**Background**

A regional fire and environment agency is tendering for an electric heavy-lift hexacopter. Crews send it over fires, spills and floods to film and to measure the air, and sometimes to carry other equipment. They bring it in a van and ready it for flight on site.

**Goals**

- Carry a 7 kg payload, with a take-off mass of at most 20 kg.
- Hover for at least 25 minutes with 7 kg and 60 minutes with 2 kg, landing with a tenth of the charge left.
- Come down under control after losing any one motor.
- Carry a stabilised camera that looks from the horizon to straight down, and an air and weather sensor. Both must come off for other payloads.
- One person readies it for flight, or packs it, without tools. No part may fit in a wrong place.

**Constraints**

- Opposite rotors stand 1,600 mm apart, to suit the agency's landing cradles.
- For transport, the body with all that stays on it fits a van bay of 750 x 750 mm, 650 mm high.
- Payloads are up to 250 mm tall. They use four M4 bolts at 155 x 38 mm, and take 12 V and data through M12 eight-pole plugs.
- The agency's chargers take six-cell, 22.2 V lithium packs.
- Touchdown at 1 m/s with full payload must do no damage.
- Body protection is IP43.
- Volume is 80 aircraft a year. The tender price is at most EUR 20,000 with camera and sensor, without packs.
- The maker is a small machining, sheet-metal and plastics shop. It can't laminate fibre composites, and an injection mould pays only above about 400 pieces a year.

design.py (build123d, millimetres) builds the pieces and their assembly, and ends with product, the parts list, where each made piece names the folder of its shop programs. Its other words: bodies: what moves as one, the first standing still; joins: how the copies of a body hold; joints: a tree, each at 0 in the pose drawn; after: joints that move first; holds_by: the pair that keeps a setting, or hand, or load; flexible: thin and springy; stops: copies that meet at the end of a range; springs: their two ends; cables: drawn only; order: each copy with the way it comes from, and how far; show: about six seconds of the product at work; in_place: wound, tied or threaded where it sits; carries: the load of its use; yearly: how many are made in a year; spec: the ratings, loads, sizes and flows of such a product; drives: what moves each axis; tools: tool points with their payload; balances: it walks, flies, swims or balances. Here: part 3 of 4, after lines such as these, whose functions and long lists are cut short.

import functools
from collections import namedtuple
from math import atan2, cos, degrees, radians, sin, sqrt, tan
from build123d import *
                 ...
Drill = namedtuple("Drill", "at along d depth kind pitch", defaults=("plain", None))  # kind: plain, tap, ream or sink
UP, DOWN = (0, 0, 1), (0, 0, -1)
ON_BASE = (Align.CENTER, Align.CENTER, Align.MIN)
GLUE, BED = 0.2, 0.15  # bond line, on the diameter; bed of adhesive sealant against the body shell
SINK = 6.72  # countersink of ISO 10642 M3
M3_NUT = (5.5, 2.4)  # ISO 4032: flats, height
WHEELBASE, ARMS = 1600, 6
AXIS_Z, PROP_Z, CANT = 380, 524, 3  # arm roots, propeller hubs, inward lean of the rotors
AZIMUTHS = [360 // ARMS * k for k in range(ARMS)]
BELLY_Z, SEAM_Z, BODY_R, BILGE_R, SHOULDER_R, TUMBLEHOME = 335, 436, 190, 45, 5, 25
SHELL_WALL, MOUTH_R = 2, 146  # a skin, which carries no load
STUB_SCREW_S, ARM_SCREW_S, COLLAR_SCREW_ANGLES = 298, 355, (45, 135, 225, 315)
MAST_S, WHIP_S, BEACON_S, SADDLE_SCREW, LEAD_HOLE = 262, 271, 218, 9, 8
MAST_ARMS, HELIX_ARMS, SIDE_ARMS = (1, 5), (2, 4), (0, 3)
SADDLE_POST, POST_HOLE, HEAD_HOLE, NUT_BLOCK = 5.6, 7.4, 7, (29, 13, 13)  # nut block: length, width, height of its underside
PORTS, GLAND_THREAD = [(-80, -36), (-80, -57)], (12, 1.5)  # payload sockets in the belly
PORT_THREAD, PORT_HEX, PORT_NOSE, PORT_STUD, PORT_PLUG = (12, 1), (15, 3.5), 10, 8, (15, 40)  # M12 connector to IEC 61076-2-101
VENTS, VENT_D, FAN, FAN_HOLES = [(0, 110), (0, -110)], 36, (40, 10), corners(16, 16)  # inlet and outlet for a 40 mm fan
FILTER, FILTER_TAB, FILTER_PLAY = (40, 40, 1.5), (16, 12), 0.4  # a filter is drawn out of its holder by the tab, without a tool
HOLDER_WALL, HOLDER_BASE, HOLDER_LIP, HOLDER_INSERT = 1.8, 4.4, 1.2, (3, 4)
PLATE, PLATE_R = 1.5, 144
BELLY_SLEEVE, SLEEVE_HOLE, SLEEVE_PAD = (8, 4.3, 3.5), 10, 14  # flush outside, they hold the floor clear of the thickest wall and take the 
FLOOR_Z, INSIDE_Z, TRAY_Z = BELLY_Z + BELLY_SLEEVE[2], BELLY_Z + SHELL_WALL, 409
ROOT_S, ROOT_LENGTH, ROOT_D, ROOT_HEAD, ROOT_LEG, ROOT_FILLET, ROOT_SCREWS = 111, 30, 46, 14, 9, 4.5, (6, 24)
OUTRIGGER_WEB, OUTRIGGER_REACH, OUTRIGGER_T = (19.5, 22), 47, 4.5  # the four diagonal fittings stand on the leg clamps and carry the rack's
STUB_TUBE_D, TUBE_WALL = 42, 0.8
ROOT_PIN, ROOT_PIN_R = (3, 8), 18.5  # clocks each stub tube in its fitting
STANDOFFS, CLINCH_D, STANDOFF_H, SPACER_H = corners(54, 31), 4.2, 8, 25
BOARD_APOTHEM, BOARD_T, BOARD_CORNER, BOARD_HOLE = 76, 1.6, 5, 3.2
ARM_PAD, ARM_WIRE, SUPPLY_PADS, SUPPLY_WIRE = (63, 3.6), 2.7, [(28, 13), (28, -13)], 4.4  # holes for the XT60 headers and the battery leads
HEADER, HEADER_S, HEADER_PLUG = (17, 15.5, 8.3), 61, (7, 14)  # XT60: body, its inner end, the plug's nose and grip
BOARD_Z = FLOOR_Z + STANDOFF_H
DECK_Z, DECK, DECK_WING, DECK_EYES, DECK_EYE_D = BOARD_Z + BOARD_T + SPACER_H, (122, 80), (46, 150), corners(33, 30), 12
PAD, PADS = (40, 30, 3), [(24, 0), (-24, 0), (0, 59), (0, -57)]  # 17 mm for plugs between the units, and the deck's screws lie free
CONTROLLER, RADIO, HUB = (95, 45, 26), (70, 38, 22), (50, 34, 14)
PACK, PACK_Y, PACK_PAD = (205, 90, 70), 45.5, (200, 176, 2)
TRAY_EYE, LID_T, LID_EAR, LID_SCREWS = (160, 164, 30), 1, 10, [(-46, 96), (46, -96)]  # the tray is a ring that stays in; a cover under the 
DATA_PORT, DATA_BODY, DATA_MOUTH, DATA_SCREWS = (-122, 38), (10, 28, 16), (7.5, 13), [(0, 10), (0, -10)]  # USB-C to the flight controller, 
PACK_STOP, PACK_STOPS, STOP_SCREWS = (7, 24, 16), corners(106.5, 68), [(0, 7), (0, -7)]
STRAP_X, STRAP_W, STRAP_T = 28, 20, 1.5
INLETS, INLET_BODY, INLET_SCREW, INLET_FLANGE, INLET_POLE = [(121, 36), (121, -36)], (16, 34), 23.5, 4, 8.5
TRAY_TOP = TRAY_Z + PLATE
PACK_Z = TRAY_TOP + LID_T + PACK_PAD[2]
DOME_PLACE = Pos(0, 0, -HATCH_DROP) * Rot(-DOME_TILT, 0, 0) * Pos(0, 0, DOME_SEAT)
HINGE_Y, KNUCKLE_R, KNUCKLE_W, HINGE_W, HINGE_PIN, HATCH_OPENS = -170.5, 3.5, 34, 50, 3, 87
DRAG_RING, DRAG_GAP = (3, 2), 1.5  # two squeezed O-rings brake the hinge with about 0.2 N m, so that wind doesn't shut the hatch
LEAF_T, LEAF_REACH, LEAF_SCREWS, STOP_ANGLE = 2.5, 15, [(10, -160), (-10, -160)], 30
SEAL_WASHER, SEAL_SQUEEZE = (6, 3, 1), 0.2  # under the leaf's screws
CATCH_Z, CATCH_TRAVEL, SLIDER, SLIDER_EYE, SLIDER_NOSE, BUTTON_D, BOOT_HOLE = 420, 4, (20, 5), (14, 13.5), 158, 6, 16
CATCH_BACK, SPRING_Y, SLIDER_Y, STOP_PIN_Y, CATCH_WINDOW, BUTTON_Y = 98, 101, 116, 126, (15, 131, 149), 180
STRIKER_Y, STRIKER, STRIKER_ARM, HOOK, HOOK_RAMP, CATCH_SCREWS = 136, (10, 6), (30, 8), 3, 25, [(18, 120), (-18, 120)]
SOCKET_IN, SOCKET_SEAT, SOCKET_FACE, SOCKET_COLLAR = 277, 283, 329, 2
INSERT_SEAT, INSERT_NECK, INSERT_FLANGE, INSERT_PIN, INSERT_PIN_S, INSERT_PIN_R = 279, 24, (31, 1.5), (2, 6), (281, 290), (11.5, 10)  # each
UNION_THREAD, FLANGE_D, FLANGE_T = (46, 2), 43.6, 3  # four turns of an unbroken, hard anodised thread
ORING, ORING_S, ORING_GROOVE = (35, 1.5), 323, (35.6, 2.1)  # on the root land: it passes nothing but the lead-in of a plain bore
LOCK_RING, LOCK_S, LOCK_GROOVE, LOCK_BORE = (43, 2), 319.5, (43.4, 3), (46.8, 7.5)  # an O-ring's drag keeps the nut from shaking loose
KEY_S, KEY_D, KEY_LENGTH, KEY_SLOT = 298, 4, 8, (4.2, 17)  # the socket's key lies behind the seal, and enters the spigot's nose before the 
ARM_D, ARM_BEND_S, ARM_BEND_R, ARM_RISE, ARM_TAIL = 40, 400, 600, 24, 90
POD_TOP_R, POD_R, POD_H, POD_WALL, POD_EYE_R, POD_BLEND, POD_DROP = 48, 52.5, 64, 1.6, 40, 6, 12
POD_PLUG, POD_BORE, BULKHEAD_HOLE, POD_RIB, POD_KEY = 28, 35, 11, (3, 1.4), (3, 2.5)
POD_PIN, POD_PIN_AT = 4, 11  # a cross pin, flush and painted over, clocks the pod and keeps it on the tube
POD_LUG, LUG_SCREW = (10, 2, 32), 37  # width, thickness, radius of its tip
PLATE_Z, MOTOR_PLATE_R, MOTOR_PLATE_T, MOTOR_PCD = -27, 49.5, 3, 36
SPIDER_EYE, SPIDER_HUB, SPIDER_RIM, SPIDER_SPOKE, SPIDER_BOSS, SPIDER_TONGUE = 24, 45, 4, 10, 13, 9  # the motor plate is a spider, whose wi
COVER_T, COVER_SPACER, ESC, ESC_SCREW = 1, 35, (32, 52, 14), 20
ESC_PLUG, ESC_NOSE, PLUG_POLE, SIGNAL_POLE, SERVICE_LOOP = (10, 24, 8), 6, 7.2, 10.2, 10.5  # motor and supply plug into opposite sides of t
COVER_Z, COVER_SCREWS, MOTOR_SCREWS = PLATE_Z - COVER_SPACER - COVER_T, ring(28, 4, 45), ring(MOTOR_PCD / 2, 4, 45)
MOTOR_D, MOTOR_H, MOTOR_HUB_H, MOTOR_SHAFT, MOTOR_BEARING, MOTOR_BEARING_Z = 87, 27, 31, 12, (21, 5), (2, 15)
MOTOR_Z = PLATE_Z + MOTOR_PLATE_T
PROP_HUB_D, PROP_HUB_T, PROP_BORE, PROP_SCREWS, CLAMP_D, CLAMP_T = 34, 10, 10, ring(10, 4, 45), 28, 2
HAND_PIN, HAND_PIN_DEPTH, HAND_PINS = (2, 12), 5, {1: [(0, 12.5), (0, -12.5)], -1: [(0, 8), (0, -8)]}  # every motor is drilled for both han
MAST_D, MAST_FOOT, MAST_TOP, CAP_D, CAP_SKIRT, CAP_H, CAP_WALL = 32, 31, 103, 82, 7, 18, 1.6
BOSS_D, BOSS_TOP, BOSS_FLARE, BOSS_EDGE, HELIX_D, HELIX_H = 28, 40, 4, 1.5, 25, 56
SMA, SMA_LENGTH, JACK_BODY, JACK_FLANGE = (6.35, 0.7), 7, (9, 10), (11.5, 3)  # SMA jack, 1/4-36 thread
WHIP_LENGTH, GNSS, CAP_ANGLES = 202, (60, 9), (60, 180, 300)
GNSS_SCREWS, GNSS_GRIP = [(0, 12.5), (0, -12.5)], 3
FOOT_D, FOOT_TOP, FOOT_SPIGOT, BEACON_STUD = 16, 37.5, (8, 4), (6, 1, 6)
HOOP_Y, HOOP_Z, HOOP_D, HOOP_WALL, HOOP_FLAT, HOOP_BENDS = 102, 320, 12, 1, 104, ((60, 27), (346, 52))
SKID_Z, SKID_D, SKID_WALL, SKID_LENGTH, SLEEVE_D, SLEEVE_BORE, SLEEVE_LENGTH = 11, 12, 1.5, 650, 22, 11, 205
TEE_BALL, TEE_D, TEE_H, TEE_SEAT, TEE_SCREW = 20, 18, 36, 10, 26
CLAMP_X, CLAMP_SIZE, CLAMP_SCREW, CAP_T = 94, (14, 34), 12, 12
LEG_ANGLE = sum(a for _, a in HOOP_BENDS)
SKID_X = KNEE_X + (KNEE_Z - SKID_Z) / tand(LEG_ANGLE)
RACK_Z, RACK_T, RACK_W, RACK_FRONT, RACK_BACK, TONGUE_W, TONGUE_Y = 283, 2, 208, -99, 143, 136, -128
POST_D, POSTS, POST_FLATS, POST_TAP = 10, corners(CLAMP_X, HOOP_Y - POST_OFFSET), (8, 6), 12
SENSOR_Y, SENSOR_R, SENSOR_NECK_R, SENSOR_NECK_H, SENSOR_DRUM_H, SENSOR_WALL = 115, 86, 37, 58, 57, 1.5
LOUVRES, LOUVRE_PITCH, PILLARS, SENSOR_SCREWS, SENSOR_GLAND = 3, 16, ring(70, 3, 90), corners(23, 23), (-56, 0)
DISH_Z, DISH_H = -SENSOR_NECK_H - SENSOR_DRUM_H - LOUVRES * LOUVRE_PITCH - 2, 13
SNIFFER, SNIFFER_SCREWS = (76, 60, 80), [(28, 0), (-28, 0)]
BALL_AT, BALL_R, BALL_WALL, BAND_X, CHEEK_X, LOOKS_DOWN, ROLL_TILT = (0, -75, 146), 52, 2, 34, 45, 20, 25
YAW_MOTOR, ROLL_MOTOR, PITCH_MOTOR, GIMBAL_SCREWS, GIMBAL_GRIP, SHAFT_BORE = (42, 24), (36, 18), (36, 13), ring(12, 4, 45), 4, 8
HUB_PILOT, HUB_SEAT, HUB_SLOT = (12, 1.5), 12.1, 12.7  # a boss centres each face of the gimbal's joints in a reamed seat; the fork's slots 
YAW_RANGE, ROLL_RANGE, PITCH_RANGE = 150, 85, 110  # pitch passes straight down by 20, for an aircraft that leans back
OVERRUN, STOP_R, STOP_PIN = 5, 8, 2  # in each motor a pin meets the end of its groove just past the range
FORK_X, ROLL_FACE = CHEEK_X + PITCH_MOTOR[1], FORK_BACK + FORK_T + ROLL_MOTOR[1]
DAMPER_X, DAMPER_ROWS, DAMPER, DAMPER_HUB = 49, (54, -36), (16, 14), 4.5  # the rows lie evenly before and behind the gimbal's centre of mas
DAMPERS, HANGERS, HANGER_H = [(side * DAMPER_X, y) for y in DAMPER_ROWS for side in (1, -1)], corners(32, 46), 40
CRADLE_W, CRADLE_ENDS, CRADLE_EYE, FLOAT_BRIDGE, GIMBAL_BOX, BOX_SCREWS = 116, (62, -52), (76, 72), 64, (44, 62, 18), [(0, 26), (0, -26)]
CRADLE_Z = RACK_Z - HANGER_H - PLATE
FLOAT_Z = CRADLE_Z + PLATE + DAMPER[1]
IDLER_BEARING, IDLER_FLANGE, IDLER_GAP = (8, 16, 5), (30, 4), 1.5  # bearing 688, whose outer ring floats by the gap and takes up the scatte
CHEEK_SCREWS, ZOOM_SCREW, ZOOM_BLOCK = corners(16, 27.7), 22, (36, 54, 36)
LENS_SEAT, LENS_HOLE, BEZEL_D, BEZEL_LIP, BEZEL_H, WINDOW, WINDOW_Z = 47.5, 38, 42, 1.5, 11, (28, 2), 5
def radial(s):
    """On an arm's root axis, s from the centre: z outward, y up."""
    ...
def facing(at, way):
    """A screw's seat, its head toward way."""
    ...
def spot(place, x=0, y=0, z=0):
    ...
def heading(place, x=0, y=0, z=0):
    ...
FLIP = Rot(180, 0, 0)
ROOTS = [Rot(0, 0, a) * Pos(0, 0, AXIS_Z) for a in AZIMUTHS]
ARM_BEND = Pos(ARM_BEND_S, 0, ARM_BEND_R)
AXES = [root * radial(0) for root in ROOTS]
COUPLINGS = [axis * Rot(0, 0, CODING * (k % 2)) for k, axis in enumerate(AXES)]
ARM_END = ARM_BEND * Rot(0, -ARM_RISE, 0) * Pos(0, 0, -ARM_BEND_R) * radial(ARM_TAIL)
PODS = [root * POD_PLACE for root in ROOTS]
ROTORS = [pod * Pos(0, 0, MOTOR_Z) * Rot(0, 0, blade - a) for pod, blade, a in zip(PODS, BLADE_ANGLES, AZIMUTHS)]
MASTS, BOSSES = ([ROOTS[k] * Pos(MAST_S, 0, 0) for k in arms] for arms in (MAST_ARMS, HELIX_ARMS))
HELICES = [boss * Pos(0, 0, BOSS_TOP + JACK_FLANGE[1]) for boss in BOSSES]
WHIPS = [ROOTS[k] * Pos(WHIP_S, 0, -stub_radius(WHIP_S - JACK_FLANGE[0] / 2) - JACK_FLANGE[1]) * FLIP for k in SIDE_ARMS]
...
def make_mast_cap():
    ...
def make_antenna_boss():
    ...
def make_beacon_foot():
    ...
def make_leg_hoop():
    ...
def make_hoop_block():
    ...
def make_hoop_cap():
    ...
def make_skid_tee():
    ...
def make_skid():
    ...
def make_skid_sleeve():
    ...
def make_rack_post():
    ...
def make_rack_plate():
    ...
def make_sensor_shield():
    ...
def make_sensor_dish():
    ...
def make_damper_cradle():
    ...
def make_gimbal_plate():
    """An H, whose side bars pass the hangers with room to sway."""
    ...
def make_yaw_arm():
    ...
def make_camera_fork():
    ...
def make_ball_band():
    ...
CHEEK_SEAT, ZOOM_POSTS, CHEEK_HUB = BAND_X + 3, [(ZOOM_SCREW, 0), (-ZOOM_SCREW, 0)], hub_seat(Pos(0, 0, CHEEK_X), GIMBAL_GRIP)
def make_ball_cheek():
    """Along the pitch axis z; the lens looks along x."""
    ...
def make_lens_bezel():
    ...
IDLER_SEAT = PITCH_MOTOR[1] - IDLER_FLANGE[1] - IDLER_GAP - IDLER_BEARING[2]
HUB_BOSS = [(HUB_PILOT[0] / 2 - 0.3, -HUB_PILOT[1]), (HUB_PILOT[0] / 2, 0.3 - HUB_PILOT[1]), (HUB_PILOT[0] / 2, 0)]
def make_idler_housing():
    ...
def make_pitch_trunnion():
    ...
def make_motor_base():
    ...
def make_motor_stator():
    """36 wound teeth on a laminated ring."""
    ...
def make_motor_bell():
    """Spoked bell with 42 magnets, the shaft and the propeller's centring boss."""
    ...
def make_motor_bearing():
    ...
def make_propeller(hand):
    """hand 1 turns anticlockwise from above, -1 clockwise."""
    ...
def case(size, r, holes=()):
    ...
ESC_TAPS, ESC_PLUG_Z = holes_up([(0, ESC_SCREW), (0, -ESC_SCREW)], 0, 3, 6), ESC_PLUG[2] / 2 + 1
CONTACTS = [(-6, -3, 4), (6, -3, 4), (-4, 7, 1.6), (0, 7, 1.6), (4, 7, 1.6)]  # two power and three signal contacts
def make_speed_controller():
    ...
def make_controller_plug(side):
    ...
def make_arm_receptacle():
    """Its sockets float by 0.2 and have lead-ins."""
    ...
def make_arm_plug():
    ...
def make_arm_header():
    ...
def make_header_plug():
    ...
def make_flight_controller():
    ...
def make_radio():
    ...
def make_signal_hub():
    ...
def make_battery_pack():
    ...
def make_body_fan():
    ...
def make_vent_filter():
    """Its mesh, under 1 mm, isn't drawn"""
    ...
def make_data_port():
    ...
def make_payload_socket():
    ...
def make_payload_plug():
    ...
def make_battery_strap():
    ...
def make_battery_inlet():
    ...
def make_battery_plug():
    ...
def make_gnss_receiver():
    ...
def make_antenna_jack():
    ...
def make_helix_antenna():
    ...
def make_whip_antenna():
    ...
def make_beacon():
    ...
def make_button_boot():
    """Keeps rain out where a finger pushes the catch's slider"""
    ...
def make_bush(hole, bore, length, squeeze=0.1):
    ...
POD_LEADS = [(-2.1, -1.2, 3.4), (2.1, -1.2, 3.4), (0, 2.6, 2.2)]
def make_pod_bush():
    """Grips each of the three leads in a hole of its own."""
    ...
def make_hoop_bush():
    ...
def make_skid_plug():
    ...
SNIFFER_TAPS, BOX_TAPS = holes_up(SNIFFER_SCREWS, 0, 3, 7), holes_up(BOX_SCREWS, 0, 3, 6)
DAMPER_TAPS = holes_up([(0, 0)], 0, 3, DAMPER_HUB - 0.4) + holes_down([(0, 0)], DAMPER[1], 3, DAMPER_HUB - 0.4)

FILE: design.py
ZOOM_TAPS = [Drill((s * ZOOM_BLOCK[0] / 2, y, 0), (-s, 0, 0), 2.5, 5) for s in (1, -1) for y in (ZOOM_SCREW, -ZOOM_SCREW)]
SPACER_TAP = holes_down([(0, 0)], SPACER_H, 3, 8)


def end_taps(length):
    return holes_up([(0, 0)], 0, 3, 9) + holes_down([(0, 0)], length, 3, 9)


def make_air_sensor():
    with BuildPart() as unit:
        add(case(SNIFFER, 8, SNIFFER_TAPS))
        with Locations(*[(0, side * SNIFFER[1] / 2, z) for side in (1, -1) for z in (14, 24, 34, 44)]):
            Box(50, 6, 4, mode=Mode.SUBTRACT)
    return unit.part


def make_gimbal_controller():
    return case(GIMBAL_BOX, 3, BOX_TAPS + holes_up([(0, 0)], 0, 32, 4))


def make_damper():
    """A hollow ball of 1.5 N/mm with 5 mm of travel, of which the gimbal's weight takes 1. It bounces at 16 Hz and rocks at about 9, under the rotors' 34 to 57."""
    r, h, wall, hub = DAMPER[0] / 2, DAMPER[1], 0.9, 2.5
    with BuildPart() as damper:
        with BuildSketch(Plane.XZ):
            with BuildLine():
                Polyline((r - 2.5, h), (0, h), (0, h - DAMPER_HUB), (hub, h - DAMPER_HUB), (hub, h - 1), (r - 2 - 1.2 * wall, h - 1))
                ThreePointArc((r - 2 - 1.2 * wall, h - 1), (r - wall, h / 2), (r - 2 - 1.2 * wall, 1))
                Polyline((r - 2 - 1.2 * wall, 1), (hub, 1), (hub, DAMPER_HUB), (0, DAMPER_HUB), (0, 0), (r - 2.5, 0))
                ThreePointArc((r - 2.5, 0), (r, h / 2), (r - 2.5, h))
            make_face()
        revolve(axis=Axis.Z)
        drill(DAMPER_TAPS + holes_round(h / 2, r, 1, 2, angles=[90]))
    return damper.part


STATOR_TAPS = holes_up(GIMBAL_SCREWS, 0, 2.5, 5)


def rotor_taps(size):
    return holes_down(GIMBAL_SCREWS, size[1], 2.5, 5)


def make_gimbal_stator(size, swing):
    r, h, shaft = size[0] / 2, size[1], SHAFT_BORE / 2 + 1
    with BuildPart() as stator:
        revolve(section([(shaft, -HUB_PILOT[1]), *HUB_BOSS, (r - 0.5, 0), (r, 0.5), (r, 5), (r - 3, 5), (r - 3, h - 5.4), (shaft, h - 5.4)]), Axis.Z)
        with BuildSketch(Plane.XY.offset(h - 5.4)):
            SlotArc(Edge.make_circle(STOP_R, start_angle=-swing - OVERRUN, end_angle=swing + OVERRUN), STOP_PIN + 0.4)
        extrude(amount=-2, mode=Mode.SUBTRACT)
        drill(STATOR_TAPS)
    return stator.part


def make_gimbal_rotor(size, pin_angle=0):
    r, h, shaft = size[0] / 2, size[1], SHAFT_BORE / 2 + 0.98
    with BuildPart() as rotor:
        revolve(section([(SHAFT_BORE / 2, 0.5), (shaft, 0.5), (shaft, h - 5), (r - 2.7, h - 5), (r - 2.7, 5.4), (r, 5.4), (r, h - 0.5), (r - 0.5, h),
                         *[(x, h - z) for x, z in HUB_BOSS[::-1]], (SHAFT_BORE / 2, h + HUB_PILOT[1])]), Axis.Z)
        with Locations((*polar(STOP_R, pin_angle), h - 7.2)):
            Cylinder(STOP_PIN / 2, 2.2, align=ON_BASE)
        drill(rotor_taps(size))
    return rotor.part


def make_zoom_camera():
    with BuildPart() as camera:
        Box(*ZOOM_BLOCK)
        chamfer(camera.edges().filter_by(Axis.Y), 3)
        Cylinder(14, ZOOM_BLOCK[1] / 2 + 5, rotation=(90, 0, 0), align=ON_BASE)
        drill(ZOOM_TAPS)
    return camera.part


def make_lens_window():
    return turned([(0, 0), (WINDOW[0] / 2, 0), (WINDOW[0] / 2, WINDOW[1]), (0, WINDOW[1])])


# ---- Standard parts
BUTTON_HEADS = {2.5: (4.7, 1.4, 1.5), 3: (5.7, 1.65, 2), 4: (7.6, 2.2, 2.5)}  # ISO 7380: head, height, key
CAP_HEADS = {2.5: (4.5, 2), 4: (7, 3)}  # ISO 4762: head, key
PAN_HEADS = {2.2: (4.2, 1.8), 2.9: (5.5, 2.4)}


def screw(outline, top, key):
    with BuildPart() as piece:
        revolve(section(outline), Axis.Z)
        with BuildSketch(Plane.XY.offset(top)):
            RegularPolygon(key / 2, 6, major_radius=False)
        extrude(amount=-(0.6 * top or 1.2), mode=Mode.SUBTRACT)
    return piece.part


@functools.cache
def make_button_screw(d, length):
    head, h, key = BUTTON_HEADS[d]
    return screw([(0, -length), (0.38 * d, -length), (d / 2, 0.12 * d - length), (d / 2, 0), (head / 2, 0), (head / 2, 0.15 * h), (0.43 * head, 0.5 * h), (0.24 * head, h), (0, h)], h, key)


def make_cap_screw(d, length):
    head, key = CAP_HEADS[d]
    return screw([(0, -length), (0.38 * d, -length), (d / 2, 0.12 * d - length), (d / 2, 0), (head / 2, 0), (head / 2, 0.9 * d), (0.45 * head, d), (0, d)], d, key)


def make_sunk_screw(length):
    return screw([(0, -length), (1.2, -length), (1.5, 0.3 - length), (1.5, 1.5 - SINK / 2), (SINK / 2, 0), (0, 0)], 0, 2)


@functools.cache
def make_tapping_screw(d, length):
    head, h = PAN_HEADS[d]
    return screw([(0, -length), (0.1 * d, -length), (d / 2, 0.8 * d - length), (d / 2, 0), (head / 2, 0), (head / 2, 0.58 * h), (0.33 * head, h), (0, h)], h, 0.6 * d)


def make_dowel(d, length):
    return turned([(0, 0), (d / 2 - 0.3, 0), (d / 2, 0.3), (d / 2, length - 0.3), (d / 2 - 0.3, length), (0, length)])


CLIP, CLIP_Z = (2.3, 6, 0.6), HINGE_W / 2 + 0.1  # DIN 6799: groove, outside, thickness


def make_clevis_pin():
    r, groove, head, far = HINGE_PIN / 2, CLIP[0] / 2, -HINGE_W / 2, CLIP_Z + CLIP[2] + 0.05
    return turned([(0, head - 1), (r + 1, head - 1), (r + 1, head), (r, head), (r, CLIP_Z), (groove, CLIP_Z), (groove, far), (r, far), (r, far + 1), (r - 0.4, far + 1.4), (0, far + 1.4)])


def make_e_clip():
    with BuildPart() as clip:
        with BuildSketch():
            Circle(CLIP[1] / 2)
            circles([(0, 0)], CLIP[0])
            Rectangle(CLIP[1], 1.9, align=(Align.MIN, Align.CENTER), mode=Mode.SUBTRACT)
        extrude(amount=CLIP[2])
    return clip.part


def hexagon(flats, height, holes):
    with BuildPart() as piece:
        with BuildSketch():
            RegularPolygon(flats / 2, 6, major_radius=False)
        extrude(amount=height)
        drill(holes)
    return piece.part


def make_nut(d, flats, height):
    return hexagon(flats, height, holes_up([(0, 0)], 0, d, height))


def make_lock_nut():
    with BuildPart() as nut:
        add(make_nut(3, *M3_NUT))
        add(turned([(1.5, 2.4), (2.6, 2.4), (2.6, 3.5), (2.2, 4), (1.5, 4)]))
    return nut.part


def make_clinch_nut():
    return turned([(1.5, -0.9), (CLINCH_D / 2, -0.9), (CLINCH_D / 2, 0), (3.15, 0), (3.15, 1.5), (1.5, 1.5)])


def make_insert(d, length):
    return turned([(d / 2, 0), (d / 2 + 0.5, 0), (d / 2 + 0.5, -length), (d / 2, -length)])


def make_deck_spacer():
    with BuildPart() as spacer:
        add(hexagon(5.5, SPACER_H, SPACER_TAP))
        Cylinder(1.5, 6, align=(Align.CENTER, Align.CENTER, Align.MAX))
    return spacer.part


def make_gland():
    with BuildPart() as gland:
        revolve(section([(3.25, -8), (6, -8), (6, 5.5), (8.3, 5.5), (8.3, 16), (7.9, 17.1), (6, 22), (3.25, 22)]), Axis.Z)
        add(make_nut(12, 15, 3.5))
    return gland.part


def make_oring(bore, cord):
    with BuildPart() as oring:
        Torus((bore + cord) / 2, cord / 2)
    return oring.part


def seats(place, points, z, head=1):
    """Screw seats at height z of place, their heads up or down."""
    return [place * Pos(x, y, z) * (Rot(0, 0, 0) if head > 0 else FLIP) for x, y in points]


def seats_round(place, z, r, angles=COLLAR_SCREW_ANGLES):
    return [place * facing((*polar(r, a), z), (*polar(1, a), 0)) for a in angles]


if __name__ == "__main__":
    O = Location()
    BELLY = seats(O, PORTS, BELLY_Z, -1)
    BOARD_EDGES = [Rot(0, 0, a) * Pos(0, 0, BOARD_Z + BOARD_T) for a in AZIMUTHS]
    STOPS = [Pos(x, y, TRAY_TOP) * Rot(0, 0, 0 if x > 0 else 180) for x, y in PACK_STOPS]
    button, tapping = make_button_screw, make_tapping_screw
    arm_tube, left, right, sleeve, idler = make_arm_tube(), make_pod_left(), make_pod_right(), make_skid_sleeve(), IDLER_PLACE * Pos(0, 0, IDLER_SEAT)
    pod_pin, pin_place = make_dowel(POD_PIN, ARM_D), ARM_END * facing((-ARM_D / 2, 0, -POD_PIN_AT), (1, 0, 0))

    def at(places, piece):
        return [place * piece for place in places]

    def each(places, offset):
        return [place * offset for place in places]

    assembly = Compound(children=[
        Pos(0, 0, AXIS_Z) * make_body_shell(),  # Body shell-1
        Pos(0, 0, FLOOR_Z) * make_floor_plate(),  # Floor plate-1
        *at(seats(O, STANDOFFS, FLOOR_Z), tube(CLINCH_D, 3, STANDOFF_H)),  # Board standoff
        *at([FITTINGS[k] for k in DIAGONAL_ARMS], make_root_fitting()),  # Root fitting
        *at([FITTINGS[k] for k in SIDE_ARMS], make_side_fitting()),  # Side fitting
        *at(each(BAYS, STRUT_LIE), make_frame_strut()),  # Frame strut
        *at(seats(O, BELLY_HOLES, BELLY_Z), tube(*BELLY_SLEEVE)),  # Belly sleeve
        *at(seats(O, BELLY_HOLES, BELLY_Z), make_sleeve_bond()),  # Sleeve bond
        *at(seats(O, ROOT_HOLES + STRUT_FEET, BELLY_Z, -1), button(4, 12)),  # Belly screw

        *at(each(ROOTS, radial(ROOT_S)), make_stub_tube()),  # Stub tube
        *at(each(AXES, facing((ROOT_PIN_R, 0, ROOT_S + ROOT_LENGTH / 2), (1, 0, 0))), make_dowel(*ROOT_PIN)),  # Root pin
        *at(AXES, make_neck_bond()),  # Neck bond
        *at(COUPLINGS, make_arm_socket()),  # Arm socket
        *at(COUPLINGS, make_arm_receptacle()),  # Arm receptacle
        *at(each(AXES, Pos(0, 0, LOCK_S)), make_oring(*LOCK_RING)),  # Lock ring
        *at([s for a in AXES for s in seats_round(a, STUB_SCREW_S, STUB_TUBE_D / 2)], make_cap_screw(2.5, 4)),  # Stub screw
        *at(BELLY, make_payload_socket()),  # Payload socket
        *at(each(BELLY, Pos(0, 0, PORT_HEX[1] + 1)), make_payload_plug()),  # Payload plug
        SENSOR * Pos(*SENSOR_GLAND, -SENSOR_NECK_H) * make_gland(),  # Cable gland-1
        *at(seats(O, PORTS, INSIDE_Z) + seats(SENSOR, [SENSOR_GLAND], -SENSOR_NECK_H - SENSOR_WALL, -1), make_nut(12, 18, 6)),  # Gland nut
        *at(VENT_PLACES, make_filter_holder()),  # Filter holder
        *at([s for v in VENT_PLACES for s in seats(v, HOLDER_SCREWS, 0, -1)], make_insert(*HOLDER_INSERT)),  # Holder insert
        *at(each(VENT_PLACES, Pos(0, 0, HOLDER_BASE + FILTER_PLAY)), make_vent_filter()),  # Vent filter
        Pos(*VENTS[0], INSIDE_Z) * make_body_fan(),  # Body fan-1
        *at(seats(VENT_PLACES[0], HOLDER_SCREWS, -BED - SHELL_WALL - FAN[1], -1), button(3, 16)),  # Fan screw
        *at(seats(VENT_PLACES[1], HOLDER_SCREWS, -BED - SHELL_WALL, -1), button(3, 6)),  # Vent screw
        Pos(0, 0, BOARD_Z) * make_power_board(),  # Power board-1
        *at(BOARD_EDGES, make_arm_header()),  # Arm header
        *at(BOARD_EDGES, make_header_plug()),  # Header plug
        *at(seats(O, STANDOFFS, BOARD_Z + BOARD_T), make_deck_spacer()),  # Deck spacer
        Pos(0, 0, DECK_Z) * make_avionics_deck(),  # Avionics deck-1
        *at(seats(O, STANDOFFS, DECK_Z + PLATE), button(3, 6)),  # Deck screw
        *at(seats(O, DECK_EYES, DECK_Z + PLATE), make_bush(DECK_EYE_D, 9, 3)),  # Deck bush
        *at(seats(O, PADS, DECK_Z + PLATE), make_foam_pad()),  # Foam pad
        Pos(0, 0, DECK_Z + PLATE + PAD[2]) * make_flight_controller(),  # Flight controller-1
        Pos(*PADS[2], DECK_Z + PLATE + PAD[2]) * make_radio(),  # Radio-1
        Pos(*PADS[3], DECK_Z + PLATE + PAD[2]) * make_signal_hub(),  # Signal hub-1
        Pos(0, 0, TRAY_Z) * make_battery_tray(),  # Battery tray-1
        *at(seats(O, TRAY_NUTS, TRAY_Z, -1), make_clinch_nut()),  # Tray nut
        *at(seats(O, ROOT_HOLES + STRUT_HEADS, TRAY_TOP), button(4, 8)),  # Tray screw
        Pos(*DATA_PORT, TRAY_Z) * make_data_port(),  # Data port-1
        *at(seats(Pos(*DATA_PORT), DATA_SCREWS, TRAY_TOP), button(3, 6)),  # Port screw
        Pos(0, 0, TRAY_TOP) * make_service_cover(),  # Service cover-1
        *at(seats(O, LID_SCREWS, TRAY_TOP + LID_T), button(3, 5)),  # Service screw
        Pos(0, 0, TRAY_TOP + LID_T) * make_pack_pad(),  # Pack pad-1
        *at(STOPS, make_pack_stop()),  # Pack stop
        *at([s for stop in STOPS for s in seats(stop, STOP_SCREWS, -PLATE, -1)], tapping(2.9, 13)),  # Stop screw
        *at(seats(O, [(0, PACK_Y), (0, -PACK_Y)], PACK_Z), make_battery_pack()),  # Battery pack
        *at([Pos(STRAP_X, 0, 0), Pos(-STRAP_X, 0, 0)], make_battery_strap()),  # Battery strap
        *at(seats(O, INLETS, TRAY_TOP), make_battery_inlet()),  # Battery inlet
        *at(seats(O, INLET_SCREWS, TRAY_TOP + INLET_FLANGE), button(3, 8)),  # Inlet screw
        *at(seats(O, INLETS, TRAY_TOP), make_battery_plug()),  # Battery plug
        SEAM * make_hatch_gasket(),  # Hatch gasket-1
        SEAM * make_hatch(),  # Hatch-1
        SEAM * DOME_PLACE * make_dome(),  # Dome-1
        SEAM * make_hinge_leaf(),  # Hinge leaf-1
        *at(seats(SEAM, LEAF_SCREWS, LEAF_T), tube(*SEAL_WASHER)),  # Leaf seal
        *at(seats(SEAM, LEAF_SCREWS, LEAF_T + SEAL_WASHER[2] - SEAL_SQUEEZE), button(3, 10)),  # Leaf screw
        *at(seats(SEAM, LEAF_SCREWS, -SHELL_WALL, -1), make_lock_nut()),  # Leaf nut
        SEAM * HINGE.location * make_clevis_pin(),  # Hinge pin-1
        SEAM * HINGE.location * Pos(0, 0, CLIP_Z) * make_e_clip(),  # Hinge clip-1
        *at([SEAM * HINGE.location * Pos(0, 0, side * (KNUCKLE_W + DRAG_GAP) / 2) for side in (1, -1)], make_oring(*DRAG_RING)),  # Drag ring
        Pos(0, 0, TRAY_TOP) * make_catch_base(),  # Catch base-1
        Pos(0, 0, CATCH_Z) * make_catch_slider(),  # Catch slider-1
        facing((0, SPRING_Y, CATCH_Z), (0, 1, 0)) * make_catch_spring(),  # Catch spring-1
        Pos(0, STOP_PIN_Y, TRAY_TOP + CATCH_H - CATCH_PIN) * make_dowel(3, CATCH_PIN),  # Catch pin-1
        *at(seats(O, CATCH_SCREWS, TRAY_TOP + CATCH_EAR), button(3, 8)),  # Catch screw
        BOOT * make_button_boot(),  # Button boot-1
        *at(COUPLINGS, make_arm_spigot()),  # Arm spigot
        *at(AXES, make_union_nut()),  # Union nut
        *at(each(AXES, Pos(0, 0, ORING_S)), make_oring(*ORING)),  # Spigot seal
        *at(each(COUPLINGS, facing((0, KEY_R, KEY_S), (0, 1, 0))), make_dowel(KEY_D, KEY_LENGTH)),  # Key pin
        *at(COUPLINGS, make_arm_plug()),  # Arm plug
        *at([c * facing((0, -r, s), (0, -1, 0)) for c in COUPLINGS for r, s in zip(INSERT_PIN_R, INSERT_PIN_S)], make_dowel(*INSERT_PIN)),  # Insert pin
        *at(ROOTS[:4], arm_tube),  # Arm tube
        *at(ROOTS[4:], arm_tube),  # Nose arm tube
        *at([s for a in AXES for s in seats_round(a, ARM_SCREW_S, ARM_D / 2)], button(2.5, 4)),  # Arm screw
        *at(PODS[:4], left),  # Pod left
        *at(PODS[:4], right),  # Pod right
        *at(PODS[4:], left),  # Nose pod left
        *at(PODS[4:], right),  # Nose pod right
        *at(each(ROOTS[:4], pin_place), pod_pin),  # Pod pin
        *at(each(ROOTS[4:], pin_place), pod_pin),  # Nose pod pin
        *at(each(PODS, Pos(0, 0, PLATE_Z)), make_motor_plate()),  # Motor plate
        *at([s for p in PODS for s in seats(p, [h.at[:2] for h in LUG_HOLES], PLATE_Z - POD_LUG[1], -1)], button(3, 5)),  # Lug screw
        *at([s for p in PODS for s in seats(p, COVER_SCREWS, PLATE_Z, -1)], hexagon(5.5, COVER_SPACER, end_taps(COVER_SPACER))),  # Cover spacer
        *at([s for p in PODS for s in seats(p, COVER_SCREWS, MOTOR_Z)], make_sunk_screw(8)),  # Spacer screw
        *at(each(PODS, POD_NOSE * Pos(0, 0, -POD_PLUG - 4.9) * FLIP), make_pod_bush()),  # Pod bush
        *at(each(PODS, Pos(0, 0, MOTOR_Z)), make_motor_base()),  # Motor base
        *at(each(PODS, Pos(0, 0, MOTOR_Z)), make_motor_stator()),  # Motor stator
        *at([p * Pos(0, 0, MOTOR_Z + z) for p in PODS for z in MOTOR_BEARING_Z], make_motor_bearing()),  # Motor bearing
        *at(ROTORS, make_motor_bell()),  # Motor bell
        *at([s for k, r in enumerate(ROTORS) for s in seats(r, HAND_PINS[(-1) ** k], MOTOR_HUB_H - HAND_PIN_DEPTH)], make_dowel(*HAND_PIN)),  # Hand pin
        *at([s for p in PODS for s in seats(p, MOTOR_SCREWS, PLATE_Z, -1)], button(4, 8)),  # Motor screw
        *at(each(PODS, Pos(0, 0, COVER_Z)), make_pod_cover()),  # Pod cover
        *at([s for p in PODS for s in seats(p, COVER_SCREWS, COVER_Z, -1)], button(3, 6)),  # Cover screw
        *at(each(PODS, Pos(0, 0, COVER_Z + COVER_T)), make_speed_controller()),  # Speed controller
        *at(each(PODS, Pos(0, 0, COVER_Z + COVER_T)), make_controller_plug(1)),  # Supply plug
        *at(each(PODS, Pos(0, 0, COVER_Z + COVER_T)), make_controller_plug(-1)),  # Motor plug
        *at([s for p in PODS for s in seats(p, [(0, ESC_SCREW), (0, -ESC_SCREW)], COVER_Z, -1)], button(3, 6)),  # Controller screw
        *at(each(ROTORS[0::2], Pos(0, 0, MOTOR_HUB_H)), make_propeller(1)),  # Propeller CCW
        *at(each(ROTORS[1::2], Pos(0, 0, MOTOR_HUB_H)), make_propeller(-1)),  # Propeller CW
        *at(each(ROTORS, Pos(0, 0, MOTOR_HUB_H + PROP_HUB_T)), make_prop_clamp()),  # Prop clamp
        *at([s for r in ROTORS for s in seats(r, PROP_SCREWS, MOTOR_HUB_H + PROP_HUB_T + CLAMP_T)], button(3, 18)),  # Prop screw
        *at(each(MASTS + BOSSES, Pos(0, 0, BUSH_Z)), make_bush(LEAD_HOLE, 2.8, 7)),  # Lead bush
        *at(MASTS + BOSSES, make_nut_block()),  # Nut block
        *at(each([s for m in MASTS + BOSSES for s in seats(m, SADDLE_SCREWS, NUT_BLOCK[2] + 0.6)], Rot(0, 0, 30)), make_nut(3, *M3_NUT)),  # Saddle nut
        *at(MASTS, make_mast()),  # Mast
        *at(each(MASTS, Pos(0, 0, MAST_TOP)), make_gnss_receiver()),  # GNSS receiver
        *at([s for m in MASTS for s in seats(m, GNSS_SCREWS, MAST_TOP + GNSS_GRIP)], tapping(2.2, 9.5)),  # Receiver screw
        *at(MASTS, make_mast_cap()),  # Mast cap
        *at([s for m in MASTS for s in seats_round(m, CAP_HOLES[0].at[2], CAP_D / 2, CAP_ANGLES)], tapping(2.2, 9.5)),  # Cap screw
        *at(BOSSES, make_antenna_boss()),  # Antenna boss
        *at([s for m in MASTS + BOSSES for s in seats(m, SADDLE_SCREWS, MAST_FOOT)], button(3, 18)),  # Saddle screw
        *at(each(HELICES + WHIPS, FLIP), make_antenna_jack()),  # Antenna jack
        *at(HELICES, make_helix_antenna()),  # Helix antenna
        *at(WHIPS, make_whip_antenna()),  # Whip antenna
        *at(BEACONS, make_beacon_foot()),  # Beacon foot
        *at(each(BEACONS, Pos(0, 0, FOOT_TOP)), make_insert(BEACON_STUD[0], BEACON_STUD[2])),  # Beacon insert
        *at(each(BEACONS, Pos(0, 0, FOOT_TOP)), make_beacon()),  # Beacon
        *at([Pos(0, HOOP_Y, 0), Pos(0, -HOOP_Y, 0)], make_leg_hoop()),  # Leg hoop
        *at(each(CLAMPS, Rot(0, 90, 0)), make_hoop_bush()),  # Hoop bush
        *at(CLAMPS, make_hoop_block()),  # Hoop block
        *at(each(CLAMPS, Rot(0, 180, 0)), make_hoop_cap()),  # Hoop cap
        *at(seats(O, BLOCK_SCREWS, FLOOR_Z + PLATE + OUTRIGGER_T), button(4, 16)),  # Block screw
        *at([s for c in CLAMPS for s in seats(c, [(0, CLAMP_SCREW), (0, -CLAMP_SCREW)], -CAP_T, -1)], button(4, 20)),  # Clamp screw
        *at(seats(O, POSTS, FLOOR_Z + PLATE + OUTRIGGER_T), make_cap_screw(4, 35)),  # Post screw
        *at(TEES, make_skid_tee()),  # Skid tee
        *at([Pos(SKID_X, 0, SKID_Z) * Rot(0, LEG_ANGLE - 90, 0), Pos(-SKID_X, 0, SKID_Z) * Rot(0, 90 - LEG_ANGLE, 0)], make_skid()),  # Skid
        *at([s for t in TEES for s in seats_round(t, TEE_SCREW, TEE_D / 2, [0])], button(3, 18)),  # Leg screw
        *at([s for t in TEES for s in seats_round(t, 0, TEE_BALL / 2, [0])], button(3, 20)),  # Skid screw
        *at(SKID_ENDS[:2], sleeve),  # Rear sleeve
        *at(SKID_ENDS[2:], sleeve),  # Front sleeve
        *at(SKID_ENDS, make_skid_plug()),  # Skid plug
        *at(seats(O, POSTS, RACK_Z + RACK_T), make_rack_post()),  # Rack post
        Pos(0, 0, RACK_Z) * make_rack_plate(),  # Rack plate-1
        *at(seats(O, POSTS, RACK_Z, -1), button(4, 10)),  # Rack screw
        SENSOR * make_sensor_shield(),  # Sensor shield-1
        *at(seats(SENSOR, SENSOR_SCREWS, RACK_T), tapping(2.9, 13)),  # Shield screw
        SENSOR * Pos(0, 0, DISH_Z) * make_sensor_dish(),  # Sensor dish-1
        *at(seats(SENSOR, PILLARS, DISH_Z - 2, -1), tapping(2.9, 13)),  # Dish screw
        SENSOR * Pos(0, 0, DISH_Z) * make_air_sensor(),  # Air sensor-1
        *at(seats(SENSOR, SNIFFER_SCREWS, DISH_Z - 2, -1), button(3, 8)),  # Sensor screw
        *at(seats(MOUNT, HANGERS, CRADLE_Z + PLATE), hexagon(5.5, HANGER_H, end_taps(HANGER_H))),  # Gimbal hanger
        *at(seats(MOUNT, HANGERS, RACK_Z + RACK_T) + seats(MOUNT, HANGERS, CRADLE_Z, -1), button(3, 8)),  # Hanger screw
        MOUNT * Pos(0, 0, CRADLE_Z) * make_damper_cradle(),  # Damper cradle-1
        *at(seats(MOUNT, DAMPERS, CRADLE_Z + PLATE), make_damper()),  # Damper
        *at(seats(MOUNT, DAMPERS, FLOAT_Z + PLATE) + seats(MOUNT, DAMPERS, CRADLE_Z, -1), button(3, 5)),  # Damper screw
        MOUNT * Pos(0, 0, FLOAT_Z) * make_gimbal_plate(),  # Gimbal plate-1
        MOUNT * Pos(0, 0, FLOAT_Z + PLATE) * make_gimbal_controller(),  # Gimbal controller-1
        *at(seats(MOUNT, BOX_SCREWS, FLOAT_Z, -1), button(3, 6)),  # Box screw
        YAW_PLACE * make_gimbal_stator(YAW_MOTOR, YAW_RANGE),  # Yaw stator-1
        YAW_PLACE * make_gimbal_rotor(YAW_MOTOR),  # Yaw rotor-1
        *at(seats(YAW_PLACE, GIMBAL_SCREWS, -PLATE, -1), button(2.5, 6)),  # Yaw screw
        BALL * make_yaw_arm(),  # Yaw arm-1
        *at(seats(YAW_PLACE, GIMBAL_SCREWS, YAW_MOTOR[1] + GIMBAL_GRIP) + seats(ROLL_PLACE, GIMBAL_SCREWS, -GIMBAL_GRIP, -1), button(2.5, 8)),  # Yaw arm screw
        ROLL_PLACE * make_gimbal_stator(ROLL_MOTOR, ROLL_RANGE),  # Roll stator-1
        ROLL_PLACE * make_gimbal_rotor(ROLL_MOTOR),  # Roll rotor-1
        FORK * make_camera_fork(),  # Camera fork-1
        *at(seats(ROLL_PLACE, GIMBAL_SCREWS, ROLL_MOTOR[1] + GIMBAL_GRIP) + [s for p in (PITCH_PLACE, IDLER_PLACE) for s in seats(p, GIMBAL_SCREWS, -GIMBAL_GRIP, -1)], button(2.5, 8)),  # Fork screw
        PITCH_PLACE * make_gimbal_stator(PITCH_MOTOR, PITCH_RANGE),  # Pitch stator-1
        CHEEKS[0] * Pos(0, 0, FORK_X) * FLIP * make_gimbal_rotor(PITCH_MOTOR, 90 - ROLL_TILT),  # Pitch rotor-1
        IDLER_PLACE * make_idler_housing(),  # Idler housing-1
        idler * tube(IDLER_BEARING[1], 11, IDLER_BEARING[2]),  # Idler outer ring-1
        idler * tube(10.6, IDLER_BEARING[0], IDLER_BEARING[2]),  # Idler inner ring-1
        CHEEKS[1] * Pos(0, 0, CHEEK_X) * make_pitch_trunnion(),  # Pitch trunnion-1
        CAMERA * make_ball_band(),  # Ball band-1
        *at(CHEEKS, make_ball_cheek()),  # Ball cheek
        *at([s for c in CHEEKS for s in seats(c, GIMBAL_SCREWS, CHEEK_X - GIMBAL_GRIP, -1)], button(2.5, 8)),  # Hub screw
        *at([s for c in CHEEKS for s in seats(c, CHEEK_SCREWS, CHEEK_SEAT)], tapping(2.2, 9.5)),  # Cheek screw
        CAMERA * make_zoom_camera(),  # Zoom camera-1
        *at([s for c in CHEEKS for s in seats(c, ZOOM_POSTS, ZOOM_BLOCK[0] / 2 + GIMBAL_GRIP)], button(2.5, 8)),  # Camera screw
        BEZEL * make_lens_bezel(),  # Lens bezel-1
        BEZEL * Pos(0, 0, WINDOW_Z) * make_lens_window(),  # Lens window-1
    ])


def names(piece, first=1, last=None):
    return [f"{piece}-{n}" for n in range(first, (last or first) + 1)]


def share(piece, k, count):
    """The k-th set of count copies."""
    return names(piece, k * count + 1, (k + 1) * count)


def made(folder, material, finish, **more):
    return {"folder": folder, "material": material, "finish": finish, **more}


def bought(name, finish, material=None, grams=None, taps=(), studs=(), **more):
    coarse = {2.5: 0.45, 3: 0.5, 4: 0.7, SMA[0]: SMA[1]}
    threads = [{"male": False, "d": h.d, "pitch": coarse[h.d], "from": list(h.at), "to": list(Vector(h.at) + Vector(h.along) * h.depth)} for h in taps]
    threads += [{"male": True, "d": d, "pitch": pitch, "from": [0, 0, 0], "to": [0, 0, -length]} for d, pitch, length in studs]
    return {"bought": name, "finish": finish, **{k: v for k, v in dict(material=material, grams=grams, threads=threads).items() if v}, **more}


def port_thread(male, start, end):
    return {"male": male, "d": PORT_THREAD[0], "pitch": PORT_THREAD[1], "from": [0, 0, start], "to": [0, 0, end]}


def union(male, start, end):
    return [{"male": male, "d": UNION_THREAD[0], "pitch": UNION_THREAD[1], "from": [0, 0, start], "to": [0, 0, end]}]


def put(copies, way, travel=40):
    return {"put": [copies] if isinstance(copies, str) else copies, "from": list(way), "travel": travel}


def first(*copies):
    return {"put": list(copies)}


def group(name, *steps):
    return {"group": name, "steps": list(steps)}


def put_round(piece, k, place, angles=COLLAR_SCREW_ANGLES):
    return [put(copy, heading(place, *polar(1, a)), 15) for copy, a in zip(share(piece, k, len(angles)), angles)]


def on(place, at, way, body="frame"):
    return [body, spot(place, *at), list(Vector(heading(place, *way)).normalized())]


def lead(d, colour, *points):
    return {"d": d, "finish": f"{colour} rubber", "through": list(points)}


ALU, HARD_ALU, WHITE, BLUE, BLACK, BRIGHT = "aluminium 6061-T6", "aluminium 7075-T6", "#f4f5f3 paint", "#0a96e6 paint", "#18191b paint", "aluminium"
DARK, STEEL, ANODISED = "#1c1d20 plastic", "stainless steel", "black anodised"
CLINCH_STEEL = "stainless steel 420"  # the hardened grade of self-clinching fasteners, for sheet as hard as the floor and the tray
MOTOR = "brushless outrunner motor 8108 KV100, 12S, 36 slots 42 poles, 1000 W peak, with four 2 mm pin holes in its hub"
SEALANT = "elastic polyurethane adhesive sealant, with primer"
YAW, ROLL, PITCH = (f"hollow-shaft gimbal motor {size} 12 V with bearings, end stop, magnetic encoder and driver" for size in ("4224", "3618", "3613"))
# Machine screws are blackened stainless steel, set with medium thread locker, which also seals those in the belly.
# Those that clamp or enter ABS or PC-ABS (the pods' lugs, the service cover, the air sensor and the camera) go in dry, and have a nylon patch.
SCREWS = {"ISO7380 M2.5x4": ["Arm screw"], "ISO7380 M2.5x6": ["Yaw screw"], "ISO7380 M2.5x8": ["Yaw arm screw", "Fork screw", "Hub screw", "Camera screw"],
          "ISO7380 M3x5": ["Lug screw", "Damper screw", "Service screw"], "ISO7380 M3x6": ["Deck screw", "Cover screw", "Controller screw", "Box screw", "Vent screw", "Port screw"],
          "ISO7380 M3x8": ["Inlet screw", "Catch screw", "Sensor screw", "Hanger screw"], "ISO7380 M3x10": ["Leaf screw"], "ISO7380 M3x16": ["Fan screw"],
          "ISO7380 M3x18": ["Prop screw", "Leg screw", "Saddle screw"], "ISO7380 M3x20": ["Skid screw"], "ISO7380 M4x8": ["Tray screw", "Motor screw"], "ISO7380 M4x10": ["Rack screw"],
          "ISO7380 M4x12": ["Belly screw"], "ISO7380 M4x16": ["Block screw"], "ISO7380 M4x20": ["Clamp screw"], "ISO4762 M2.5x4": ["Stub screw"], "ISO4762 M4x35": ["Post screw"],
          "ISO10642 M3x8": ["Spacer screw"], "TAPPING 2.2x9.5": ["Cap screw", "Cheek screw", "Receiver screw"], "TAPPING 2.9x13": ["Shield screw", "Dish screw", "Stop screw"]}
FITTING_NAMES = {k: f"{piece}-{i + 1}" for piece, arms in (("Root fitting", DIAGONAL_ARMS), ("Side fitting", SIDE_ARMS)) for i, k in enumerate(arms)}
TUBES, LEFTS, RIGHTS, POD_PINS = (names(piece, 1, 4) + names(f"Nose {piece.lower()}", 1, 2) for piece in ("Arm tube", "Pod left", "Pod right", "Pod pin"))
PROPS = [f"Propeller {'CW' if k % 2 else 'CCW'}-{k // 2 + 1}" for k in range(ARMS)]
SLEEVES = names("Rear sleeve", 1, 2) + names("Front sleeve", 1, 2)
ROTOR_NAMES = [f"rotor {side}" for side in ("right", "rear right", "rear left", "left", "front left", "front right")]
HERE, X, Y = Location(), (1, 0, 0), (0, 1, 0)
LEFT, AHEAD = (-1, 0, 0), (0, -1, 0)
UNIT_Z, BOARD_TOP = DECK_Z + PLATE + PAD[2], BOARD_Z + BOARD_T
CORE_D, CORES = 1.2, (("red", 0.65), ("black", -0.65))
# The board's sockets. Each voltage has a family of its own, and no plug enters another's: JST XH for 5 V, JST VH for 12 V, JST PH for the sense lead.
OUTLETS = {"5 V A": (-33, 30), "5 V B": (-33, -30), "radio": (37, 29), "sense": (28.5, -38.5), "gimbal": (-41, -42), "sensor": (-45, -17), "fan": (-45, 17)}
OUTLET_H = 9
SADDLE_ARMS = MAST_ARMS + HELIX_ARMS
SPARE_COIL = (16, 7, 24)  # the gimbal's spare cable hangs in two turns beside the rack: radius, pitch, drop


def stub_steps(k):
    n, out, inward = k + 1, heading(ROOTS[k], 1), heading(ROOTS[k], -1)
    steps = [first(f"Stub tube-{n}")]
    if k in SADDLE_ARMS:
        i = SADDLE_ARMS.index(k)
        steps = [group(f"nuts {n}", first(f"Nut block-{i + 1}"), put(share("Saddle nut", i, 2), DOWN, 10)), *steps, put(f"@nuts {n}", out, 70)]
    return [group(f"socket {n}", first(f"Arm socket-{n}"), put(f"Lock ring-{n}", out), put(f"Insert pin-{2 * k + 1}", heading(COUPLINGS[k], y=-1), 15), put(f"Arm receptacle-{n}", out, 60),
                  put(f"Key pin-{n}", heading(COUPLINGS[k], y=1), 15)),
            group(f"stub {n}", *steps, put(f"@socket {n}", out, 60)), put(f"@stub {n}", out, 220), put(f"Root pin-{n}", heading(AXES[k], 1), 10),
            {"put": [f"Neck bond-{n}"], "in_place": "poured"}, *put_round("Stub screw", k, AXES[k])]


def arm_steps(k):
    n, axis = k + 1, AXES[k]
    out, inward, up, down = heading(axis, z=1), heading(axis, z=-1), heading(PODS[k], z=1), heading(PODS[k], z=-1)
    motor = [f"Motor base-{n}", f"Motor stator-{n}", *share("Motor bearing", k, 2), f"Motor bell-{n}"]
    return [group(f"plate {n}", first(f"Motor plate-{n}"), put(share("Spacer screw", k, 4), up), put(share("Cover spacer", k, 4), down)),
            group(f"pod {n}", first(*motor), put(share("Hand pin", k, 2), up, 15), put(f"@plate {n}", down), put(share("Motor screw", k, 4), down, 50),
                  put(LEFTS[k], heading(PODS[k], y=1), 60), put(RIGHTS[k], heading(PODS[k], y=-1), 60), put(share("Lug screw", k, 2), down, 50),
                  put(f"Pod bush-{n}", heading(ROOTS[k] * ARM_END, z=-1), 15)),
            group(f"cover {n}", first(f"Pod cover-{n}"), put(f"Speed controller-{n}", up), put(share("Controller screw", k, 2), down),
                  put(f"Supply plug-{n}", heading(PODS[k], 1), 12), put(f"Motor plug-{n}", heading(PODS[k], -1), 12)),  # the plugs hang 40 mm out of the pod on their loops while they are mated
            group(f"arm {n}", first(f"Arm spigot-{n}"), put(f"Spigot seal-{n}", inward, 50), put(f"Arm plug-{n}", inward),
                  put(f"Insert pin-{2 * n}", heading(COUPLINGS[k], y=-1), 15), put(f"Union nut-{n}", out, 70),
                  put(TUBES[k], out, 40), *put_round("Arm screw", k, axis), put(f"@pod {n}", heading(ROOTS[k] * ARM_END, z=1), 40), put(POD_PINS[k], heading(axis, 1), 50),
                  put(f"@cover {n}", down), put(share("Cover screw", k, 4), down)),
            put(f"@arm {n}", out, 70)]

def antenna_steps():
    steps = [put(names("Lead bush", 1, 4), UP)]
    for k, mast in enumerate(MASTS):
        steps += [put(f"Mast-{k + 1}", UP), put(share("Saddle screw", k, 2), UP, 100), put(f"GNSS receiver-{k + 1}", UP), put(share("Receiver screw", k, 2), UP),
                  put(f"Mast cap-{k + 1}", UP), *put_round("Cap screw", k, mast, CAP_ANGLES)]
    return steps + [put(names("Antenna boss", 1, 2), UP), put(names("Saddle screw", 5, 8), UP), put(names("Antenna jack", 1, 2), UP), put(names("Helix antenna", 1, 2), UP),
                    *[put(names(piece, 1, 2), UP) for piece in ("Beacon foot", "Beacon insert", "Beacon")], put(names("Antenna jack", 3, 4), DOWN), put(names("Whip antenna", 1, 2), DOWN)]


def gear_steps():
    steps = []
    for side, (rear, front) in enumerate(((1, 4), (2, 3))):
        across = heading(TEES[rear - 1], 1)
        steps.append(group(f"skid {side + 1}", first(f"Skid-{side + 1}"), put(f"Skid tee-{rear}", Y, 250), put(f"Skid tee-{front}", AHEAD, 250), put([f"Skid screw-{rear}", f"Skid screw-{front}"], across),
                           put(SLEEVES[rear - 1], Y, 220), put(SLEEVES[front - 1], AHEAD, 220), put(f"Skid plug-{rear}", Y), put(f"Skid plug-{front}", AHEAD)))
    steps += [group(f"hoop {n}", first(f"Leg hoop-{n}"), {"put": share("Hoop bush", n - 1, 2), "along": f"Leg hoop-{n}"}) for n in (1, 2)]
    steps += [put(names("Hoop block", 1, 4), DOWN), put(names("Block screw", 1, 4), UP, 120), put(names("Rack post", 1, 4), DOWN), put(names("Post screw", 1, 4), UP, 140),
              put("@hoop 1", DOWN), put("@hoop 2", DOWN), put(names("Hoop cap", 1, 4), DOWN), put(names("Clamp screw", 1, 8), DOWN)]
    for side, (rear, front) in enumerate(((1, 4), (2, 3))):
        steps += [put(f"@skid {side + 1}", heading(TEES[rear - 1], z=-1)), put([f"Leg screw-{rear}", f"Leg screw-{front}"], heading(TEES[rear - 1], 1))]
    return steps


def payload_steps():
    back, forward, lens = heading(FORK, y=1), heading(FORK, y=-1), heading(CAMERA, y=-1)
    return [group("idler", first("Idler housing-1"), put(["Idler outer ring-1", "Idler inner ring-1"], X)),
            group("left cheek", first("Ball cheek-2"), put("Pitch trunnion-1", LEFT), put(names("Hub screw", 5, 8), X)),
            group("ball", first("Ball cheek-1"), put(["Pitch stator-1", "Pitch rotor-1"], X), put(names("Hub screw", 1, 4), LEFT), put("Zoom camera-1", LEFT), put(names("Camera screw", 1, 2), X, 50),
                  put("Ball band-1", LEFT, 90), put(names("Cheek screw", 1, 4), X), put("@left cheek", LEFT), put(names("Cheek screw", 5, 8) + names("Camera screw", 3, 4), LEFT, 50),
                  put("Lens bezel-1", lens), put("Lens window-1", lens), put("@idler", LEFT)),
            group("gimbal", first("Gimbal plate-1"), put(["Yaw stator-1", "Yaw rotor-1"], DOWN), put(names("Yaw screw", 1, 4), UP), put("Gimbal controller-1", UP), put(names("Box screw", 1, 2), DOWN),
                  put(names("Damper", 1, 4), DOWN), put(names("Damper screw", 1, 4), UP), put("Damper cradle-1", DOWN), put(names("Damper screw", 5, 8), DOWN),
                  put(names("Gimbal hanger", 1, 4), UP), put(names("Hanger screw", 5, 8), DOWN), put("Yaw arm-1", DOWN), put(names("Yaw arm screw", 1, 4), DOWN),
                  put(["Roll stator-1", "Roll rotor-1"], forward), put(names("Yaw arm screw", 5, 8), back), put("Camera fork-1", forward), put(names("Fork screw", 1, 4), forward),
                  put("@ball", forward, 120), put(names("Fork screw", 5, 8), X), put(names("Fork screw", 9, 12), LEFT)),
            group("dish", first("Sensor dish-1"), put("Air sensor-1", UP), put(names("Sensor screw", 1, 2), DOWN)),
            group("sensor", first("Sensor shield-1"), put("Cable gland-1", UP), put("Gland nut-3", DOWN, 120), put("@dish", DOWN, 100), put(names("Dish screw", 1, 3), DOWN)),
            group("rack", first("Rack plate-1"), put("@gimbal", DOWN), put(names("Hanger screw", 1, 4), UP), put("@sensor", DOWN), put(names("Shield screw", 1, 4), UP)),
            put("@rack", DOWN), put(names("Rack screw", 1, 4), DOWN), put(names("Payload plug", 1, 2), DOWN, 60)]


def at_controller(side, y, z, way=1):
    """A socket at one end of the flight controller; way 1 leaves it, -1 enters."""
    return on(HERE, (side * CONTROLLER[0] / 2, y, UNIT_Z + z), (side * way, 0, 0))


LOOP_Z = COVER_Z + COVER_T + ESC_PLUG_Z + 2 * SERVICE_LOOP


def service_loop(pod, side, y):
    """A lead crosses over the controller and turns back into its far side, so that the cover comes down far enough to unplug it."""
    x = side * (ESC[0] / 2 + ESC_PLUG[0])
    return [on(pod, (x, y, LOOP_Z), (side, 0, 0)), on(pod, (x + side * SERVICE_LOOP, y, LOOP_Z - SERVICE_LOOP), DOWN), on(pod, (x, y, LOOP_Z - 2 * SERVICE_LOOP), (-side, 0, 0))]


def pod_run(pod, y, signal):
    mouth = [on(pod, (-POD_R, 0, LOOP_Z + 1), X), on(pod, (-POD_R / 2, y, LOOP_Z + 3), X)] if signal else [on(pod, (-POD_R, y, LOOP_Z - 1), X)]
    return mouth + service_loop(pod, 1, y)


def arm_cables(k):
    root, pod, axis, coupling, nose = ROOTS[k], PODS[k], AXES[k], COUPLINGS[k], ROOTS[k] * ARM_END
    bends = [root * ARM_BEND * Rot(0, -a, 0) * Pos(0, 0, -ARM_BEND_R) * radial(0) for a in (0, ARM_RISE / 2, ARM_RISE)]
    side, back = (1 if k in (0, 1, 5) else -1), (1 if k in (1, 2) else -1)
    cables = []
    for colour, (x, y, _), (u, v, d) in zip(("black", "red", "white"), (CONTACTS[0], CONTACTS[1], CONTACTS[3]), POD_LEADS):
        if colour != "white":
            start = [on(root, (HEADER_S + HEADER[0] + HEADER_PLUG[1], ARM_PAD[1] * x / abs(x), BOARD_TOP + HEADER[2] / 2 - AXIS_Z), X)]
        elif k in SIDE_ARMS:
            start = [at_controller(side, 0, 14)]
        else:
            start = [at_controller(side, back * 13, 14), on(HERE, (side * 64, back * 32, UNIT_Z + 13), (0, back, 0)), on(root, (98, 0, 8), X)]
        cables.append(lead(d, colour, *start, on(axis, (x, y, ROOT_S + 12), UP), on(coupling, (x, y, ROOT_S + 70), UP), on(coupling, (x, y, SOCKET_IN - 2), UP)))
        cables.append(lead(d, colour, on(coupling, (x, y, SPIGOT_TIP + 10), UP), on(coupling, (x, y, SOCKET_FACE), UP), *[on(b, (x, y, 0), UP) for b in bends],
                           on(nose, (u, v, -POD_PLUG - 8), UP), on(nose, (u, v, -POD_PLUG - 1), UP), on(nose, (u, v + 5.5, -POD_PIN_AT), UP),
                           *pod_run(pod, ARM_PAD[1] * x / abs(x) if x else SIGNAL_POLE, x == 0)))
    return cables + [lead(2.6, colour, on(pod, (SPIDER_HUB / 2 + 3, y, MOTOR_Z), DOWN), on(pod, (SPIDER_HUB / 2 + 3 - SERVICE_LOOP, y, LOOP_Z), LEFT), *service_loop(pod, -1, y))
                     for colour, y in (("blue", -PLUG_POLE), ("yellow", 0), ("black", PLUG_POLE))]


def antenna_cables():
    """The receivers' leads end in JST GH plugs and the coaxial ones in MMCX plugs, which pass the 8 mm holes before the slit grommets go on."""
    cables, (radio_y, hub_y) = [], (PADS[2][1], PADS[3][1])
    ends = {1: [on(HERE, (70, 40, UNIT_Z + 20), AHEAD), at_controller(1, 17, 20, -1)], 5: [on(HERE, (70, -40, UNIT_Z + 20), Y), at_controller(1, -17, 20, -1)],
            2: [on(HERE, (-76, 45, UNIT_Z + 26), (-0.4, -1, 0)), on(HERE, (-76, -25, UNIT_Z + 24), (0.3, -1, 0)), on(HERE, (-HUB[0] / 2, hub_y + 6, UNIT_Z + 8), X)],
            4: [on(HERE, (-HUB[0] / 2, hub_y - 10, UNIT_Z + 3), X)]}
    for k in SADDLE_ARMS:
        root = ROOTS[k]
        cables.append(lead(2.6, "black", on(root, (MAST_S, 0, MAST_TOP if k in MAST_ARMS else BOSS_TOP - JACK_BODY[1]), DOWN), on(root, (MAST_S, 0, 17), DOWN),
                           on(root, (MAST_S - 10, -4.5, 7), LEFT), on(root, (ROOT_S, -4.5, 10.5), LEFT), *ends[k]))
    for k, side, whip in zip(SIDE_ARMS, (1, -1), WHIPS):
        root = ROOTS[k]
        cables.append(lead(2.5, "black", on(whip, (0, 0, -JACK_BODY[1] - JACK_FLANGE[1]), DOWN), on(root, (WHIP_S - 9, side - 1, -6), LEFT), on(root, (ROOT_S + 20, 11 * side, -9), LEFT), on(root, (ROOT_S, 11 * side, 2), (-1, 0, 0.3)),
                           on(HERE, (side * 84, 32, UNIT_Z + 12), (-side * 0.4, 1, 0)), on(HERE, (side * RADIO[0] / 2, radio_y + 8, UNIT_Z + 8), (-side, 0, 0))))
        for colour, y in CORES:
            cables.append(lead(CORE_D, colour, on(root, (BEACON_S, y, FOOT_TOP - BEACON_STUD[2]), DOWN), on(root, (BEACON_S, y, 27), DOWN), on(root, (BEACON_S - 4, y, 23), LEFT), on(root, (185, 4 + y, 24.5), (-1, 0.2, 0)),
                               *[on(root, (s, 17 + y, 22), LEFT) for s in (ROOT_S + ROOT_LENGTH + 5, ROOT_S - 3)], at_controller(side, side * (8 + y), 20, -1)))
    return cables
